**Kick-off: rewireable C20 cable plug**

Installers in server rooms cut power cords to length on site and need a plug that they can fit themselves. We will make a straight, rewireable IEC 60320 C20 cable plug, 16 A 250 V AC, sold without a cord. Plan for 200,000 a year.

**What it must fit**
- C19 outlets and connectors: a recess 29 x 21 mm (0 to +0.5) and 22 mm deep, with three flat blades of 6 x 2 mm. Line and neutral are 13 mm apart. Earth is midway between them, 8 mm from their plane. From the recess floor the blades reach 17 mm, and earth 20 mm.
- Flexible cords with three cores of 1.0 to 1.5 mm² and a round jacket of 6.3 to 10 mm.

**Targets**
- At most 115 mm long, everything at the cord end included, 38 mm wide and 32 mm high. Rack doors must close and neighbouring outlets stay free.
- At most 55 g, since only the outlet's springs carry it.
- Each blade bears 60 N along its length, both ways.
- The cord bears a 60 N pull without loading its connections. If it is torn out, earth parts last.
- At least 3 mm between poles, in air and along surfaces, and 4 mm from live parts to touchable metal. A stray 8 mm strand must reach neither another pole nor touchable metal.
- Dry indoor racks, IP20, blades at up to 70 °C. Insulation that holds live parts is rated V-0.
- Wired with an ordinary cross-head screwdriver.
- Parts and assembly at no more than €1.50.

**Who makes it**
We are a wiring-accessories maker with a press shop, turning, riveting, resistance welding, thermoplastic and thermoset moulding, and assembly lines. Regular suppliers cover die casting, rubber, springs, plating, fasteners, printing and packaging.

---

## What the socket and the installer settle

The mating face is given, so the freedom lies behind the recess floor. Positions below are measured from the mouth. The load cases are:

- 60 N on each blade, in and out.
- 60 N on the cord, with any jacket from 6.3 to 10 mm.
- The screwdriver. An M3.5 terminal screw at 0.8 N·m clamps with about 0.8 / (0.2 x 0.0035) = 1,100 N.
- 16 A continuously, with blades at up to 70 °C.

## A shroud that stays closed while the back opens

| Choice | Taken | Alternative | Why it loses |
|---|---|---|---|
| Housing | Closed shroud, blade wall and tray in one; cover over the rear only | Two halves split to the mouth | Needs no slide in the mould, but the C19 nose can wedge the joint open, and the blades depend on the cover |
| Terminals | Three in a row | Earth behind the poles | An 8 mm tail and 4 mm of barrier add 12 mm: 116.5 mm against 115 |
| Blade and terminal | One flat strip, tapped | Brass block joined to each blade | An 8 mm cube in place of the tail adds 3.3 g; three bring 49 g to 59 g, over the limit, and add a current-carrying joint |
| Cord grip | Separate bar with two screws | Ribs in base and cover | Their gap is fixed: one that squeezes 6.3 mm to 4 mm would crush 10 mm to 4 mm too |
| Closing | One central screw | Two at the sides | Keeps the middle free for cores, but costs a second screw and a second driving operation |

The cover begins 24 mm from the mouth. With it off, the blades are still held and all the terminals face up.

## Three terminals across 33 mm

Three 8 mm tails and two 1.5 mm barriers take 27 mm. With 0.9 mm at each side and 2 mm walls, the body is 32.8 mm wide.

Straight pole tails would overlap the earth tail by 1.5 mm in plan and leave no room for a barrier. Each pole's tail is therefore set 3 mm outward of its prong. One shape serves both poles, turned over for line, which saves a die.

The barriers rise to 0.2 mm below the roof and run about 4 mm past the tails. A strand from a pole has to go round their end: 8.6 mm in plan and at least 4 mm up, so over 9 mm.

## Holding a blade in stiff plastic

The housing needs V-0, stiffness at 70 °C and threads formed by screws. Glass-filled polyamide gives all three. A thermoset stands the heat but breaks below 1% strain, too brittle for a pressed, barbed blade. Moulding the blades in would mean loading three inserts every cycle, against the cost aim.

The blades are pressed in from the mouth, tail first. The wall is 6 mm deep, and its slots are 0.08 mm tight on the flats. A 0.1 mm barb on each edge bites against withdrawal. Dry, this polyamide breaks at about 3%. Barbs of 0.15 mm would make a pole blade 10.3 mm wide, 3.4% more than its 9.96 mm slot, and could crack it unless they cut in. At 0.1 mm the slot stretches by (10.2 - 9.96) / 9.96 = 2.4% even if they do not cut. That is still close to 3%, and lower barbs grip less, so both cracking and the 60 N pull have to be tested. Across the flats the same sum gives 0.08 / 1.92 = 4.2% at the slot's ends, which is too much: the squeeze there must come down to about 0.04 mm (2%).

- **Pushed in:** a pole blade bears on one shoulder of about 1.5 x 2 mm, so 60 / 3 = 20 MPa. Earth has two shoulders and sees half that.
- **Pulled out:** fit and barbs have to hold, even once the plastic has relaxed at 70 °C. If they slip, the terminal washer meets the back of the wall after about 0.2 mm.

A solid 6 mm wall would sink and cool slowly. It is cored 4 mm deep from the mouth, which leaves a sleeve round each blade, 1.3 mm thick along the flats and 2 mm at the ends behind the barbs.

## Strands that stay under the screw

Each M3.5 x 7 screw carries a captive 7.8 mm square washer. The pocket walls stand 0.15 to 0.25 mm from its edges, so it cannot turn and sweep strands out. The 2 mm tail gives 2 / 0.6 = 3.3 threads. A sill under each tail takes the push of the screwdriver.

At the tapped hole (8 - 3.5) x 2 = 9 mm² of brass remains, so 16 A makes 1.8 A/mm². A pole blade loses about 0.04 W (62 nΩ·m x 31 mm / 12 mm², times 16²). Heating will come from the contacts.

## One grip for 6.3 to 10 mm

Two arched ribs on the bar face two in the base. Shut, they are 4 mm apart. Raised 6 mm, they leave a 10 mm round opening, and the bar still clears the roof by 0.2 mm. That sets the body's height at 24.8 mm.

The two screws are estimated to squeeze with 700 N. Holding 60 N on two faces then needs a friction of only 60 / 1,400 = 0.04. With the load spread over 8 mm of jacket, the bar sees 350 x (8.5 - 2) = 2,275 N·mm. On its plain 10 x 4.2 mm section that is 77 MPa. Warm, damp polyamide is weaker and creeps, so the bar's lasting strength has yet to be checked against the grade's data; if it falls short, the bar must be thicker and the body higher with it.

A soft sleeve behind the grip spreads the bend. Its neck is squeezed 0.3 mm in the rear wall.

## Closing it with one screw

The screw stands 46 mm from the mouth, between the barriers and the grip. Its boss stands in the earth core's way, so the core passes beside it through a gap of about 4.5 mm. The boss rises to the cover, so nothing long reaches down among the cores. A collar 2.1 mm high sinks the screw's head, and at 27.4 mm the plug stays within the height limit. A stepped rim locates the cover. IP20 asks for no seal.

## Materials and processes at 200,000 a year

| Piece | Material | Process | What it asks of the shape |
|---|---|---|---|
| Base | PA6-GF30 V0 | Injection moulding, one slide for recess, coring and slots | Draft, cored bosses, ribs open upward; the recess has only 0.25° of draft, so its slide is polished along the pull |
| Cover | PA6-GF30 V0 | Two-plate injection mould | Well along the pull, no undercut |
| Cord clamp | PA6-GF30 V0 | Two-plate injection mould | Ribs and eyes along the pull |
| Cord guard | TPE | Injection moulding, split cavity and core pin | Bore that narrows towards the tip |
| Earth blade | C260 brass, nickel plated | Stamped from 2 mm strip, tapped | Flat tail that passes its slot |
| Line and neutral blade | C260 brass, nickel plated | Same process, one die for both | Same outline, turned over |

Bought: three terminal screws with captive washers, two blunt 3 x 12 thread-forming screws for the grip, and one 2.9 x 19 tapping screw for the cover. All have cross recesses.

## Putting it together

1. Press the three blades into the base up to their shoulders.
2. Start the terminal screws with their washers.
3. Lay on the clamp and start its screws.
4. Drop the guard's groove into the rear wall.
5. Lower the cover and drive its screw.

The installer undoes the cover, threads the cord, and cuts line and neutral 5 mm shorter than earth.

## Check against the brief

| Target | Verdict |
|---|---|
| Mating face | Blades as given. Recess met as drawn: 29.15 x 21.15 mm at the floor and 29.34 x 21.34 mm at the mouth before its edge is rounded, about 0.15 mm inside both limits. With 0.5° of draft, even a floor of 29.1 mm would widen to 29.48 mm, 0.02 mm under the limit, which moulding scatter would overrun; to be measured on moulded pieces |
| 115 x 38 x 32 mm | Met: 104.5 x 34.0 x 27.4 mm, with guard and collar |
| 55 g | Met: 49 g calculated |
| 60 N on each blade | To be tested, with less squeeze on the flats; 20 MPa at worst when pushed in |
| 60 N on the cord, 6.3 to 10 mm | To be tested at both ends of the range |
| Earth parts last | Depends on the installer leaving the slack; goes in the instructions, once it is measured how much of the 5 mm the way round the boss takes up |
| 3 mm between poles | Met: 6 mm between earth and pole blades |
| 4 mm to touchable metal | Met: over 8 mm from a pole terminal to the cover screw's boss |
| Stray 8 mm strand | Met: over 9 mm to another pole; over 8 mm to the boss that encloses the cover screw |
| 70 °C blades | To be tested |
| V-0, IP20 | V-0 depends on a grade rated so at 1.3 mm, the sleeves round the blades, still to be chosen; IP20 to be tested |
| Cross-head screwdriver | Cross recesses on all six screws; standard heads take size 2 at the terminals and size 1 elsewhere, so a single driver needs one size ordered throughout |
| €1.50 | Not costed: parts and assembly have to be priced before release; served by one-piece blades, one die for both poles, pressed-in blades and a single cover screw |

Weak spots:

- On a 10 mm jacket the clamp screws start with only 4 mm of bite. They reach two diameters once the jacket is squeezed to 8 mm. Whether they strip before that stays open; if they do, screws and bosses must be longer and the body higher with them.
- The guard's thin end lip suits jackets up to 8 mm; for thicker ones the installer cuts the tip off.
- The earth core's way round the boss makes wiring slower.
- Cords of 2.5 mm² with jackets over 10 mm do not fit.

design.py (build123d, millimetres) builds the pieces and their assembly, and ends with product, the parts list, where each made piece names the folder of its shop programs. Its other words: bodies: what moves as one, the first standing still; joins: how the copies of a body hold; joints: a tree, each at 0 in the pose drawn; after: joints that move first; holds_by: the pair that keeps a setting, or hand, or load; stops: copies that meet at the end of a range; couples: gears, screws, belts and cables; order: each copy with the way it comes from, and how far; show: about six seconds of the product at work; stands: false if it is held, hung or bolted down; mounted: what a wall, door or bench holds; comes_out: pulls right out; yearly: how many are made in a year; spec: the ratings, loads, sizes and flows of such a product; tools: tool points with their payload.

FILE: design.py
"""Rewireable straight IEC 60320 C20 cable plug, 16 A 250 V. The mouth is at y = 0, the cord leaves along +y."""
from math import radians, tan

from build123d import *


# Mating face, IEC 60320 C20: a recess for the C19 nose of 28 x 20, blades 6 x 2 at 13 and 8
RECESS_W, RECESS_H, RECESS_R, RECESS_DRAFT = 29.15, 21.15, 2.5, 0.25  # within +0.5 from floor to mouth
RECESS_DEPTH = 22
BLADE_W, BLADE_T, BLADE_PITCH, EARTH_OFFSET = 6, 2, 13, 8
LINE_REACH, EARTH_REACH = 17, 20  # earth makes first
TIP_LENGTH, TIP_ANGLE = 1.5, 20

# Housing; its halves meet at z = 0
SHROUD_W, SHROUD_H, SHROUD_L, MOUTH_R = 33.8, 25.8, 24, 0.7
SEAM_START, SEAM_W, SEAM_PROUD = 1.2, 0.3, 0.1
BODY_W, BODY_H, LENGTH, CORNER_R, REAR_R = 32.8, 24.8, 70.5, 4, 2
COLLAR_Y, COLLAR_D, COLLAR_H, COLLAR_R, WELL_D, WELL_DEPTH = 46, 9.6, 2.1, 0.5, 7, 3.5
PANEL_Y, PANEL_W, PANEL_L, PANEL_R, PANEL_DEPTH = 33, 21, 9, 0.5, 0.3
WALL, RIB, ROOT_R, PLAY, DRAFT, RIB_DRAFT = 2, 1.3, 0.5, 0.2, 1, 0.5
LIP_T, LIP_H, LIP_START, LIP_GAP, LIP_PLAY = 0.85, 2, 27, 18.5, 0.15  # stepped rim
BOSS_D, PILOT_D, CLEAR_D, PILOT_FLOOR, PILOT_TOP = 6.4, 2.5, 3.4, 1.4, 1.5

# The blades are pressed into their wall from the mouth
BLADE_WALL, SQUEEZE, LEAD_IN = 6, 0.08, 0.3
CORINGS = [(0, 25, 17.5), (-7, 28, 6)]  # z, width and height of the hollows that keep this wall even
TAIL_W, SHOULDER_Y, EARTH_SHOULDER_W, TAIL_R, STEP_R = 8, 4, 12, 1, 0.5
BARB_H, BARB_L, BARB_Y = 0.1, 1.2, 2  # a barb on each edge bites into the slot

# Terminals, each in a walled pocket, for cores of 1.0 to 1.5 mm2
TERMINAL_X, LINE_Y, EARTH_Y = 9.5, 32.1, 32
BARRIER_T, BARRIER_END, SILL_Y = 1.5, 40, 35.3
TERMINAL_D, TERMINAL_PITCH, TERMINAL_L, TERMINAL_HEAD, SHANK_D = 3.5, 0.6, 7, (7, 2.6), 3.1  # M3.5 x 7
WASHER_W, WASHER_R, WASHER_BORE, WASHER_T, CONDUCTOR_D = 7.8, 0.5, 3.2, 0.8, 1.8

# Cord grip for jackets of 6.3 to 10: between its ribs it is 4 high when shut, and opens to 10 under the cover
CORD_D, GRIP_SHUT = 10, 4
CLAMP_Y, CLAMP_PITCH, CLAMP_L, CLAMP_W, CLAMP_T, CLAMP_R, EYE_T, SPOT_D = 61, 17, 25, 10, 4.2, 2.5, 2, 5.8
GRIP_PITCH, GRIP_L, GRIP_H = 3.2, 8.4, 2
CLAMP_SCREW_D, CLAMP_SCREW_L, CLAMP_SCREW_HEAD = 3, 12, (5.3, 2.1)  # blunt, so that it bites to its tip
SCREW_D, SCREW_PITCH, SCREW_HEAD, COVER_SCREW_L = 2.9, 1.3, (5.5, 2.4), 19

# Cord guard
GUARD_L, GUARD_ROOT_D, GUARD_TIP_D, GUARD_TIP_R = 34, 14.5, 12.5, 1
OPENING_D, NECK_L, FLANGE_D, FLANGE_T, BEAD_D, BEAD_T, BEAD_L = 14.2, 2.2, 19, 2, 17, 1, 3
BORE_D, BORE_TIP_D, SEAL_D, SEAL_T = 10.8, 10.4, 6.5, 0.7

SLOPE, TIP_DROP = tan(radians(DRAFT)), TIP_LENGTH * tan(radians(TIP_ANGLE))
ROOM_W, ROOM_H, ROOM_END = BODY_W - 2 * WALL, BODY_H / 2 - WALL, LENGTH - WALL
WALL_BACK, WELL_Z = RECESS_DEPTH + BLADE_WALL, BODY_H / 2 + COLLAR_H - WELL_DEPTH
BOSS_TOP, CLAMP_LIFT = WELL_Z - WALL, CORD_D - GRIP_SHUT
EARTH_Z, LINE_Z = EARTH_OFFSET / 2, -EARTH_OFFSET / 2
EARTH_SEAT, LINE_SEAT = EARTH_Z - BLADE_T / 2, LINE_Z - BLADE_T / 2
EARTH_HOLE, POLE_HOLE = (0, EARTH_Y - RECESS_DEPTH), (TERMINAL_X - BLADE_PITCH / 2, LINE_Y - RECESS_DEPTH)
EDGE, OUTER, INNER = BLADE_W / 2, TAIL_W / 2 + POLE_HOLE[0], TAIL_W / 2 - POLE_HOLE[0]  # from the middle of a pole's prong
ROOT_SLOTS = [(0, EARTH_Z, EARTH_SHOULDER_W), *[(side * (BLADE_PITCH + OUTER - EDGE) / 2, LINE_Z, OUTER + EDGE) for side in (-1, 1)]]
TAIL_SLOTS = [(0, EARTH_Z, TAIL_W), *[(side * TERMINAL_X, LINE_Z, TAIL_W) for side in (-1, 1)]]
EYES = [(-CLAMP_PITCH / 2, CLAMP_Y), (CLAMP_PITCH / 2, CLAMP_Y)]
GUARD_FRONT = -NECK_L - FLANGE_T
GUARD_BORE = [(BORE_D / 2, GUARD_FRONT), (BORE_TIP_D / 2, GUARD_L - GUARD_TIP_R), (SEAL_D / 2, GUARD_L - SEAL_T), (SEAL_D / 2, GUARD_L)]
FROM_FRONT, OVER, ALONG_Y = (Align.CENTER, Align.MIN), (0, 180, 0), (90, 0, 0)


def half(width, front, back, height, corner_r, rear_r=0, below=0):
    """A drafted block on the joint plane with its long edges rounded; it may run on below that plane."""
    foot, grow = Plane.XY.offset(-below), below * SLOPE
    with BuildPart() as block:
        with BuildSketch(foot), Locations((0, front - grow)):
            Rectangle(width + 2 * grow, back - front + 2 * grow, align=FROM_FRONT)
        extrude(amount=height + below)
        draft(block.faces().filter_by(Axis.Z, reverse=True), foot, DRAFT)
        fillet(block.edges().filter_by(Axis.Y).group_by(Axis.Z)[-1], corner_r)
        if rear_r:
            fillet(block.faces().sort_by(Axis.Y)[-1].edges().group_by(Axis.Z)[-1], rear_r)
    return block.part


def shroud():
    with BuildPart() as block:
        add(half(SHROUD_W, -WALL, SHROUD_L, SHROUD_H / 2, CORNER_R))
        mirror(about=Plane.XY)
        split(bisect_by=Plane.XZ, keep=Keep.BOTTOM)
    return block.part


def body():
    return half(BODY_W, RECESS_DEPTH, LENGTH, BODY_H / 2, CORNER_R, REAR_R)


def room(front):
    return half(ROOM_W, front, ROOM_END, ROOM_H, CORNER_R - WALL, ROOT_R, below=ROOM_H)


def slots(places, grow=0):
    """Sections (x, z, width) of the three blades, tight on their flats and edges."""
    with BuildSketch() as sections:
        for x, z, width in places:
            with Locations((x, z)):
                Rectangle(width - SQUEEZE / 2 + 2 * grow, BLADE_T - SQUEEZE + 2 * grow)
    return sections.sketch


def recess():
    """The C20 recess and the three stepped slots through the blade wall."""
    face = Plane.XZ.offset(-RECESS_DEPTH)
    with BuildPart() as hollow:
        for depth in (0, RECESS_DEPTH):
            grow = (RECESS_DEPTH - depth) * tan(radians(RECESS_DRAFT))
            with BuildSketch(Plane.XZ.offset(-depth)):
                RectangleRounded(RECESS_W + 2 * grow, RECESS_H + 2 * grow, RECESS_R + grow)
        loft(ruled=True)
        # The wall is cored out round a sleeve for each blade, whose ends are a full wall thick behind the barbs
        with BuildSketch(face):
            for z, width, height in CORINGS:
                with Locations((0, z)):
                    RectangleRounded(width, height, CORNER_R - WALL)
            for x, z, width in ROOT_SLOTS:
                with Locations((x, z)):
                    RectangleRounded(width + 2 * WALL, BLADE_T + 2 * RIB, RIB, mode=Mode.SUBTRACT)
        extrude(amount=WALL - BLADE_WALL, taper=DRAFT)
        # Each slot has a lead-in, and a step on which the blade's shoulder bears when it is plugged in
        extrude(face * slots(ROOT_SLOTS, LEAD_IN), -LEAD_IN, taper=45)
        extrude(face * slots(ROOT_SLOTS), -SHOULDER_Y)
        extrude(face * slots(TAIL_SLOTS), -BLADE_WALL - PLAY)
    return hollow.part


def lip(play=0):
    """Outline of the stepped rim, with a gap for the guard."""
    reach = LIP_T + play
    with BuildSketch() as plan:
        with Locations((0, LIP_START - play)):
            Rectangle(ROOM_W + 2 * reach, ROOM_END + reach - LIP_START + play, align=FROM_FRONT)
        fillet(plan.vertices().group_by(Axis.Y)[-1], reach)
        with Locations((0, ROOM_END)):
            Rectangle(LIP_GAP - 2 * play, 2 * WALL, mode=Mode.SUBTRACT)
    return plan.sketch


def pocket_walls(pitch, top):
    with BuildPart() as walls:
        with BuildSketch(Plane.XY.offset(-ROOM_H)), Locations((0, (LIP_START + BARRIER_END) / 2)), GridLocations(pitch, 0, 2, 1):
            SlotOverall(BARRIER_END - LIP_START, BARRIER_T, rotation=90)
        extrude(amount=ROOM_H + top, taper=RIB_DRAFT)
    return walls.part


def sill(width, top):
    """A rib across a pocket that bears a tail under the screwdriver; the tail rides up its chamfer."""
    with BuildPart() as rib:
        with BuildSketch(Plane.XY.offset(-ROOM_H)), Locations((0, SILL_Y)):
            Rectangle(width, BARRIER_T)
        extrude(amount=ROOM_H + top, taper=RIB_DRAFT)
        chamfer(rib.edges().group_by(Axis.Z)[-1].sort_by(Axis.Y)[0], LEAD_IN)
    return rib.part


def make_base():
    floor = Plane.XY.offset(-ROOM_H)
    with BuildPart() as base:
        add(shroud())
        add(body(), rotation=OVER)
        # The fine seam along both sides of the shroud
        with BuildSketch(), Locations((0, SEAM_START)):
            Rectangle(SHROUD_W + 2 * SEAM_PROUD, SHROUD_L - SEAM_START - PLAY, align=FROM_FRONT)
        extrude(amount=SEAM_W / 2, both=True)
        # The blade wall and the lip stand inside the cover's rim
        add(half(ROOM_W - 2 * PLAY, RECESS_DEPTH, WALL_BACK + WALL, ROOM_H - PLAY, CORNER_R - WALL))
        extrude(lip(), LIP_H)
        add(room(WALL_BACK), rotation=OVER, mode=Mode.SUBTRACT)
        # Two barriers up to the roof and two cheeks wall in the three terminals and their strands
        add(pocket_walls(TERMINAL_X, ROOM_H - PLAY))
        fillet(base.edges(Select.LAST).group_by(Axis.Z)[0].filter_by_position(Axis.Y, LINE_Y, LENGTH), ROOT_R)
        add(pocket_walls(3 * TERMINAL_X, LIP_H))
        add([sill(3 * TERMINAL_X, LINE_SEAT), sill(TERMINAL_X, EARTH_SEAT)])
        # The cover screw's boss rises past the earth core, which is laid beside it; a spine ties it to the sill
        with BuildSketch(floor), Locations((0, COLLAR_Y)):
            Circle(BOSS_D / 2)
        extrude(amount=ROOM_H + BOSS_TOP, taper=RIB_DRAFT)
        fillet(base.edges(Select.LAST).group_by(Axis.Z)[0], ROOT_R)
        with BuildSketch(floor), Locations((0, SILL_Y)):
            Rectangle(RIB, COLLAR_Y - SILL_Y, align=FROM_FRONT)
        extrude(amount=ROOM_H, taper=RIB_DRAFT)
        # The clamp's bosses, tied to the side walls, and two saddle ribs between them
        with BuildSketch(floor), Locations(*EYES):
            Circle(BOSS_D / 2)
        extrude(amount=ROOM_H, taper=RIB_DRAFT)
        fillet(base.edges(Select.LAST).group_by(Axis.Z)[0], ROOT_R)
        with BuildSketch(floor), Locations((0, CLAMP_Y)):
            with GridLocations(0, GRIP_PITCH, 1, 2):
                Rectangle(CLAMP_PITCH, RIB)
            with GridLocations(CLAMP_L, 0, 2, 1):
                Rectangle(ROOM_W + RIB - CLAMP_L, RIB)
        extrude(amount=ROOM_H, taper=RIB_DRAFT)
        with Locations((0, CLAMP_Y)):
            Cylinder(CORD_D / 2, CLAMP_W, rotation=ALONG_Y, mode=Mode.SUBTRACT)
        # Cored pilot holes for the thread-forming screws; the cover screw's is stepped
        for top, places in ((0, EYES), (PILOT_TOP, [(0, COLLAR_Y)])):
            with BuildSketch(Plane.XY.offset(top)), Locations(*places):
                Circle(PILOT_D / 2)
            extrude(amount=PILOT_FLOOR - BODY_H / 2 - top, taper=RIB_DRAFT, mode=Mode.SUBTRACT)
        with BuildSketch(Plane.XY.offset(BOSS_TOP)), Locations((0, COLLAR_Y)):
            Circle(CLEAR_D / 2)
        extrude(amount=PILOT_TOP - BOSS_TOP, taper=RIB_DRAFT, mode=Mode.SUBTRACT)
        # Half of the guard's opening
        with Locations((0, ROOM_END + WALL / 2)):
            Cylinder(OPENING_D / 2, 2 * WALL, rotation=ALONG_Y, mode=Mode.SUBTRACT)
        add(recess(), mode=Mode.SUBTRACT)
        fillet(base.edges().group_by(Axis.Y)[0], MOUTH_R)
    return base.part


def sinkings():
    """The cover screw's well and the shallow marking panel."""
    with BuildPart() as hollows:
        with BuildSketch(Plane.XY.offset(WELL_Z + WELL_DEPTH)), Locations((0, COLLAR_Y)):
            Circle(WELL_D / 2)
        extrude(amount=-WELL_DEPTH, taper=DRAFT)
        with BuildSketch(Plane.XY.offset(BODY_H / 2)), Locations((0, PANEL_Y)):
            RectangleRounded(PANEL_W, PANEL_L, PANEL_R)
        extrude(amount=-PANEL_DEPTH)
    return hollows.part


def make_cover():
    with BuildPart() as cover:
        add(body())
        add(shroud(), mode=Mode.SUBTRACT)
        add(room(RECESS_DEPTH), mode=Mode.SUBTRACT)
        # Rebate for the base's lip, and half of the guard's opening
        extrude(lip(LIP_PLAY), LIP_H + PLAY, mode=Mode.SUBTRACT)
        with Locations((0, ROOM_END + WALL / 2)):
            Cylinder(OPENING_D / 2, 2 * WALL, rotation=ALONG_Y, mode=Mode.SUBTRACT)
        # Collar
        with BuildSketch(Plane.XY.offset(BODY_H / 2)), Locations((0, COLLAR_Y)):
            Circle(COLLAR_D / 2)
        extrude(amount=COLLAR_H, taper=DRAFT)
        # The floor of the well lies on the base's boss
        with BuildSketch(Plane.XY.offset(ROOM_H)), Locations((0, COLLAR_Y)):
            Circle(COLLAR_D / 2)
        extrude(amount=BOSS_TOP - ROOM_H, taper=DRAFT)
        fillet(cover.edges(Select.LAST).group_by(Axis.Z)[-1], ROOT_R)
        add(sinkings(), mode=Mode.SUBTRACT)
        with Locations((0, COLLAR_Y, WELL_Z)):
            Hole(CLEAR_D / 2)
        fillet(cover.edges().group_by(Axis.Z)[-1], COLLAR_R)
    return cover.part


def blade_side(reach, root, tail, hole):
    """Corners (x, y, radius) of a blade's right edge: tip, barbed root, shoulder and tail. The recess's floor is at y = 0."""
    prong = [(EDGE - TIP_DROP, -reach, 0), (EDGE, TIP_LENGTH - reach, 0)]
    step = [(EDGE, STEP_R, STEP_R), (root, STEP_R, STEP_R)] if root > EDGE else []
    barb = [(root, BARB_Y, 0), (root + BARB_H, BARB_Y, 0), (root, BARB_Y + BARB_L, 0)]
    shoulder = [(root, SHOULDER_Y, STEP_R), (tail, SHOULDER_Y, 0)] if root > tail else []
    return prong + step + barb + shoulder + [(tail, hole[1] + TAIL_W / 2, TAIL_R)]


def mirrored(corners):
    return [(-x, y, radius) for x, y, radius in corners[::-1]]


# One outline for earth; one for both poles, whose tails lie outward of their prongs
EARTH_SIDE = blade_side(EARTH_REACH, EARTH_SHOULDER_W / 2, TAIL_W / 2, EARTH_HOLE)
EARTH_OUTLINE = EARTH_SIDE + mirrored(EARTH_SIDE)
POLE_OUTLINE = blade_side(LINE_REACH, OUTER, OUTER, POLE_HOLE) + mirrored(blade_side(LINE_REACH, EDGE, INNER, POLE_HOLE))


def blade(outline, hole):
    with BuildPart() as strip:
        with BuildSketch() as plan:
            Polygon(*[(x, y) for x, y, _ in outline], align=None)
            for x, y, radius in outline:
                if radius:
                    fillet(plan.vertices().sort_by_distance((x, y, 0))[0], radius)
        extrude(amount=BLADE_T / 2, both=True)
        tip = strip.faces().sort_by(Axis.Y)[0]
        chamfer(tip.edges().filter_by(Axis.X), TIP_DROP, TIP_LENGTH, reference=tip)
        # Tapped M3.5 through the strip
        with Locations(hole):
            Hole(TERMINAL_D / 2)
    return strip.part


def make_earth_blade():
    return blade(EARTH_OUTLINE, EARTH_HOLE)


def make_pole_blade():
    # Neutral, and turned over, line
    return blade(POLE_OUTLINE, POLE_HOLE)


def make_cord_clamp():
    # A bar with sunk eyes; its two arched ribs reach down between the bosses and face the saddle's ribs
    with BuildPart() as clamp:
        with BuildSketch(), GridLocations(0, GRIP_PITCH, 1, 2):
            Rectangle(GRIP_L, RIB)
        extrude(amount=-GRIP_H, taper=DRAFT)
        with Locations((0, 0, -CLAMP_LIFT)):
            Cylinder(CORD_D / 2, CLAMP_W, rotation=ALONG_Y, mode=Mode.SUBTRACT)
        with BuildSketch():
            RectangleRounded(CLAMP_L, CLAMP_W, CLAMP_R)
        extrude(amount=CLAMP_T, taper=DRAFT)
        with Locations((0, 0, CLAMP_T)), GridLocations(CLAMP_PITCH, 0, 2, 1):
            CounterBoreHole(CLEAR_D / 2, SPOT_D / 2, CLAMP_T - EYE_T)
    return clamp.part


def make_cord_guard():
    # Its neck is as thick as the sleeve's root, and is squeezed in the rear wall between a flange and a bead
    # A thin lip closes its tip round jackets to 8; for thicker ones the rounded end is cut off
    with BuildPart() as guard:
        with BuildSketch() as section:
            Polygon(*GUARD_BORE[::-1], (FLANGE_D / 2, GUARD_FRONT), (FLANGE_D / 2, -NECK_L), (GUARD_ROOT_D / 2, -NECK_L),
                    (GUARD_ROOT_D / 2, 0), (BEAD_D / 2, 0), (BEAD_D / 2, BEAD_T), (GUARD_ROOT_D / 2, BEAD_L),
                    (GUARD_TIP_D / 2, GUARD_L), align=None)
            fillet(section.vertices().group_by(Axis.Y)[-1].sort_by(Axis.X)[-1], GUARD_TIP_R)
        revolve(axis=Axis.Y)
    return guard.part


def screw(diameter, length, head, point, tip_d, captive=False):
    """A bought pan head screw with a cross recess; a captive washer sits on a plain shank, above the rolled thread."""
    head_d, head_h = head
    shank = [(diameter / 2, -WASHER_T), (SHANK_D / 2, -WASHER_T), (SHANK_D / 2, 0)] if captive else [(diameter / 2, 0)]
    with BuildPart() as part:
        with BuildSketch(Plane.XZ) as section:
            Polygon((0, -length), (tip_d / 2, -length), (diameter / 2, point - length), *shank,
                    (head_d / 2, 0), (head_d / 2, head_h), (0, head_h), align=None)
            fillet(section.vertices().group_by(Axis.Y)[-1].sort_by(Axis.X)[-1], head_h / 2)
        revolve(axis=Axis.Z)
        for plane in (Plane.XZ, Plane.YZ):
            with BuildSketch(plane):
                Polygon((-diameter / 2, head_h), (-diameter / 6, head_h / 3), (diameter / 6, head_h / 3), (diameter / 2, head_h), align=None)
            extrude(amount=diameter / 8, both=True, mode=Mode.SUBTRACT)
    return part.part


def make_cover_screw():
    return screw(SCREW_D, COVER_SCREW_L, SCREW_HEAD, 0.8 * SCREW_D, 0.2 * SCREW_D)


def make_clamp_screw():
    return screw(CLAMP_SCREW_D, CLAMP_SCREW_L, CLAMP_SCREW_HEAD, LEAD_IN, CLAMP_SCREW_D - 2 * LEAD_IN)


def make_terminal_screw():
    return screw(TERMINAL_D, TERMINAL_L, TERMINAL_HEAD, TERMINAL_PITCH / 2, TERMINAL_D - TERMINAL_PITCH, captive=True)


def make_terminal_washer():
    # Square, so that its pocket keeps it from turning on the strands; its front edge locks the blade behind the wall
    with BuildPart() as washer:
        with BuildSketch():
            RectangleRounded(WASHER_W, WASHER_W, WASHER_R)
            Circle(WASHER_BORE / 2, mode=Mode.SUBTRACT)
        extrude(amount=WASHER_T)
    return washer.part


AXIS_Z = SHROUD_H / 2
TERMINALS = [(x, y, AXIS_Z + z + BLADE_T / 2) for x, y, z in ((0, EARTH_Y, EARTH_Z), (-TERMINAL_X, LINE_Y, LINE_Z), (TERMINAL_X, LINE_Y, LINE_Z))]
CLAMP_SCREWS = [(x, y, AXIS_Z + EYE_T) for x, y in EYES]

if __name__ == "__main__":
    pole_blade, washer, terminal_screw, clamp_screw = make_pole_blade(), make_terminal_washer(), make_terminal_screw(), make_clamp_screw()
    assembly = Compound(children=[
        Location((0, 0, AXIS_Z)) * make_base(),  # Base-1
        Location((0, 0, AXIS_Z)) * make_cover(),  # Cover-1
        Location((0, RECESS_DEPTH, AXIS_Z + EARTH_Z)) * make_earth_blade(),  # Earth blade-1
        Location((-BLADE_PITCH / 2, RECESS_DEPTH, AXIS_Z + LINE_Z), OVER) * pole_blade,  # Line blade-1
        Location((BLADE_PITCH / 2, RECESS_DEPTH, AXIS_Z + LINE_Z)) * pole_blade,  # Neutral blade-1
        *[Location(at) * washer for at in TERMINALS],  # Terminal washer
        *[Location((x, y, z + WASHER_T)) * terminal_screw for x, y, z in TERMINALS],  # Terminal screw
        Location((0, CLAMP_Y, AXIS_Z)) * make_cord_clamp(),  # Cord clamp-1
        *[Location(at) * clamp_screw for at in CLAMP_SCREWS],  # Clamp screw
        Location((0, LENGTH, AXIS_Z)) * make_cord_guard(),  # Cord guard-1
        Location((0, COLLAR_Y, AXIS_Z + WELL_Z)) * make_cover_screw(),  # Cover screw-1
    ])

UP, BACK, FORWARD = [0, 0, 1], [0, 1, 0], [0, -1, 0]
HOUSING = {"material": "PA6-GF30 V0", "finish": "#1f4447 plastic"}
GUARD_MATERIAL = "TPE"
CONTACT = {"material": "brass C260", "finish": "nickel"}
SEMS = {"bought": f"terminal screw M{TERMINAL_D}x{TERMINAL_L}, pan head with captive square washer", "material": "steel", "finish": "nickel"}

def tapped(hole):
    return [{"male": False, "d": TERMINAL_D, "pitch": TERMINAL_PITCH, "from": [*hole, BLADE_T / 2], "to": [*hole, -BLADE_T / 2]}]

def screw_joint(name, at, pitch, lift, **more):
    return {"name": name, "type": "screw", "on": "base", "moves": name, "at": at, "axis": UP, "pitch": pitch,
            "range": [0, 360 * lift / pitch], "comes_out": True, **more}  # once out of its thread it is only lifted


CONTACTS = ["Earth blade-1", "Line blade-1", "Neutral blade-1"]
POLES = ["earth terminal", "line terminal", "neutral terminal"]
WASHERS = ["earth washer", "line washer", "neutral washer"]
GRIPS = ["left clamp screw", "right clamp screw"]
COVER_OFF, SCREW_OUT = 30, 32
UNSCREWED = {"cover screw": 360 * SCREW_OUT / SCREW_PITCH}
OPENED = {**UNSCREWED, "cover": COVER_OFF}
SLACKENED = {name: 360 * CLAMP_LIFT / SCREW_PITCH for name in GRIPS}

product = {
    "name": "Rewireable IEC 60320 C20 plug, 16 A 250 V",
    "yearly": 200000,
    "pieces": {
        "Base": {"folder": "base", **HOUSING},
        "Cover": {"folder": "cover", **HOUSING},
        "Cord clamp": {"folder": "cord_clamp", **HOUSING},
        "Cord guard": {"folder": "cord_guard", **HOUSING, "material": GUARD_MATERIAL},
        "Earth blade": {"folder": "earth_blade", **CONTACT, "threads": tapped(EARTH_HOLE)},
        "Line blade": {"folder": "pole_blade", **CONTACT, "threads": tapped(POLE_HOLE)},
        "Neutral blade": {"folder": "pole_blade", **CONTACT, "threads": tapped(POLE_HOLE)},
        "Terminal screw": {**SEMS, "grams": 1, "threads": [
            {"male": True, "d": TERMINAL_D, "pitch": TERMINAL_PITCH, "from": [0, 0, -WASHER_T], "to": [0, 0, -TERMINAL_L]}]},
        "Terminal washer": {**SEMS, "grams": 0.3},
        "Clamp screw": {"bought": f"thread-forming screw for plastics {CLAMP_SCREW_D}x{CLAMP_SCREW_L}, pan head, blunt end",
                        "material": "steel", "finish": "zinc steel", "grams": 0.7, "threads": [
            {"male": True, "d": CLAMP_SCREW_D, "pitch": -SCREW_PITCH, "from": [0, 0, 0], "to": [0, 0, -CLAMP_SCREW_L]}]},
        "Cover screw": {"bought": f"TAPPING {SCREW_D}x{COVER_SCREW_L}"},
    },
    "joins": [[copy, "Base-1", "press"] for copy in CONTACTS],
    "bodies": {
        "base": ["Base-1"], "cover": ["Cover-1"], "cover screw": ["Cover screw-1"], "clamp": ["Cord clamp-1"],
        **{name: [f"Terminal screw-{k}"] for k, name in enumerate(POLES, 1)},
        **{name: [f"Terminal washer-{k}"] for k, name in enumerate(WASHERS, 1)},
        **{name: [f"Clamp screw-{k}"] for k, name in enumerate(GRIPS, 1)},
    },
    "joints": [
        screw_joint("cover screw", [0, COLLAR_Y, AXIS_Z], SCREW_PITCH, SCREW_OUT),
        {"name": "cover", "type": "slide", "on": "base", "moves": "cover", "at": [0, COLLAR_Y, AXIS_Z], "axis": UP,
         "range": [0, COVER_OFF], "comes_out": True, "after": UNSCREWED,
         "holds_by": "hand"},  # its screw clamps it shut; a hand holds it only once that is out
        *[screw_joint(name, at, TERMINAL_PITCH, TERMINAL_L, after=OPENED) for name, at in zip(POLES, TERMINALS)],
        *[{"name": name, "type": "slide", "on": "base", "moves": name, "at": at, "axis": UP, "range": [0, TERMINAL_L],
           "comes_out": True, "after": OPENED} for name, at in zip(WASHERS, TERMINALS)],
        *[screw_joint(name, at, SCREW_PITCH, CLAMP_SCREW_L, after=OPENED) for name, at in zip(GRIPS, CLAMP_SCREWS)],
        {"name": "clamp", "type": "slide", "on": "base", "moves": "clamp", "at": [0, CLAMP_Y, AXIS_Z], "axis": UP,
         "range": [0, CLAMP_LIFT], "after": {**OPENED, **SLACKENED}},
    ],
    # Each captive washer rises and sinks with its screw
    "couples": [{"follows": washer, "drive": pole, "ratio": TERMINAL_PITCH / 360, "between": [f"Terminal washer-{k}", f"Terminal screw-{k}"]}
                for k, (washer, pole) in enumerate(zip(WASHERS, POLES), 1)],
    "stops": [
        {"joint": "cover", "at": 0, "between": ["Cover-1", "Base-1"]},
        {"joint": "clamp", "at": 0, "between": ["Cord clamp-1", "Base-1"]},
        {"joint": "clamp", "at": CLAMP_LIFT, "between": ["Cord clamp-1", "Clamp screw-1"]},  # wherever both screws' heads are set
    ],
    "show": [
        {"move": UNSCREWED, "seconds": 1},
        {"move": {"cover": COVER_OFF}, "seconds": 1},
        {"move": {**SLACKENED, **{name: 360 * CONDUCTOR_D / TERMINAL_PITCH for name in POLES}}, "seconds": 1},
        {"move": {"clamp": CLAMP_LIFT}, "seconds": 0.5},
        {"move": {"clamp": 0}, "seconds": 0.5},
        {"move": {name: 0 for name in POLES + GRIPS}, "seconds": 1},
        {"move": {"cover": 0}, "seconds": 0.7},
        {"move": {"cover screw": 0}, "seconds": 0.8},
    ],
    "order": [
        {"put": ["Base-1"]},
        {"put": CONTACTS, "from": FORWARD, "travel": LENGTH},
        *[{"put": [f"Terminal screw-{k}", f"Terminal washer-{k}"], "from": UP, "travel": BODY_H} for k in (1, 2, 3)],
        {"put": ["Cord clamp-1"], "from": UP, "travel": BODY_H},
        {"put": ["Clamp screw-1", "Clamp screw-2"], "from": UP, "travel": BODY_H},
        {"put": ["Cord guard-1"], "from": UP, "travel": BODY_H},
        {"put": ["Cover-1"], "from": UP, "travel": BODY_H},
        {"put": ["Cover screw-1"], "from": UP, "travel": BODY_H},
    ],
    "stands": False, "mounted": ["Base-1"],  # not bolted: it hangs in a C19 socket by its shroud and blades, or lies loose
    "spec": {
        "volts": 250, "ip": 20, "size": [LENGTH + GUARD_L, SHROUD_W + 2 * SEAM_PROUD, SHROUD_H / 2 + BODY_H / 2 + COLLAR_H], "grams": 49,
        "loads": [
            *[{"on": copy, "newtons": 60, "way": way} for copy in CONTACTS for way in (BACK, FORWARD)],
            {"on": "Cord clamp-1", "newtons": 60, "way": BACK},
            {"on": "Cord clamp-1", "newtons": 700, "way": UP, "at": [0, CLAMP_Y, AXIS_Z + GRIP_SHUT - CORD_D / 2]},  # the jacket, at 0.4 Nm a screw
            *[{"joint": name, "newton_metres": torque} for names, torque in ((POLES, 0.8), (GRIPS, 0.4), (["cover screw"], 0.5)) for name in names],
        ],
        "mates": [["Base-1", "C20"]],
        "swap": {"pull": BACK, "grip": "Cover-1", "tools": False},  # no latch: the socket's springs hold it
        "live": {"Terminal screw-2": 250, "Terminal screw-3": 250, "Line blade-1": 250, "Neutral blade-1": 250},
        "amps": {copy: 16 for copy in CONTACTS},
    },
}
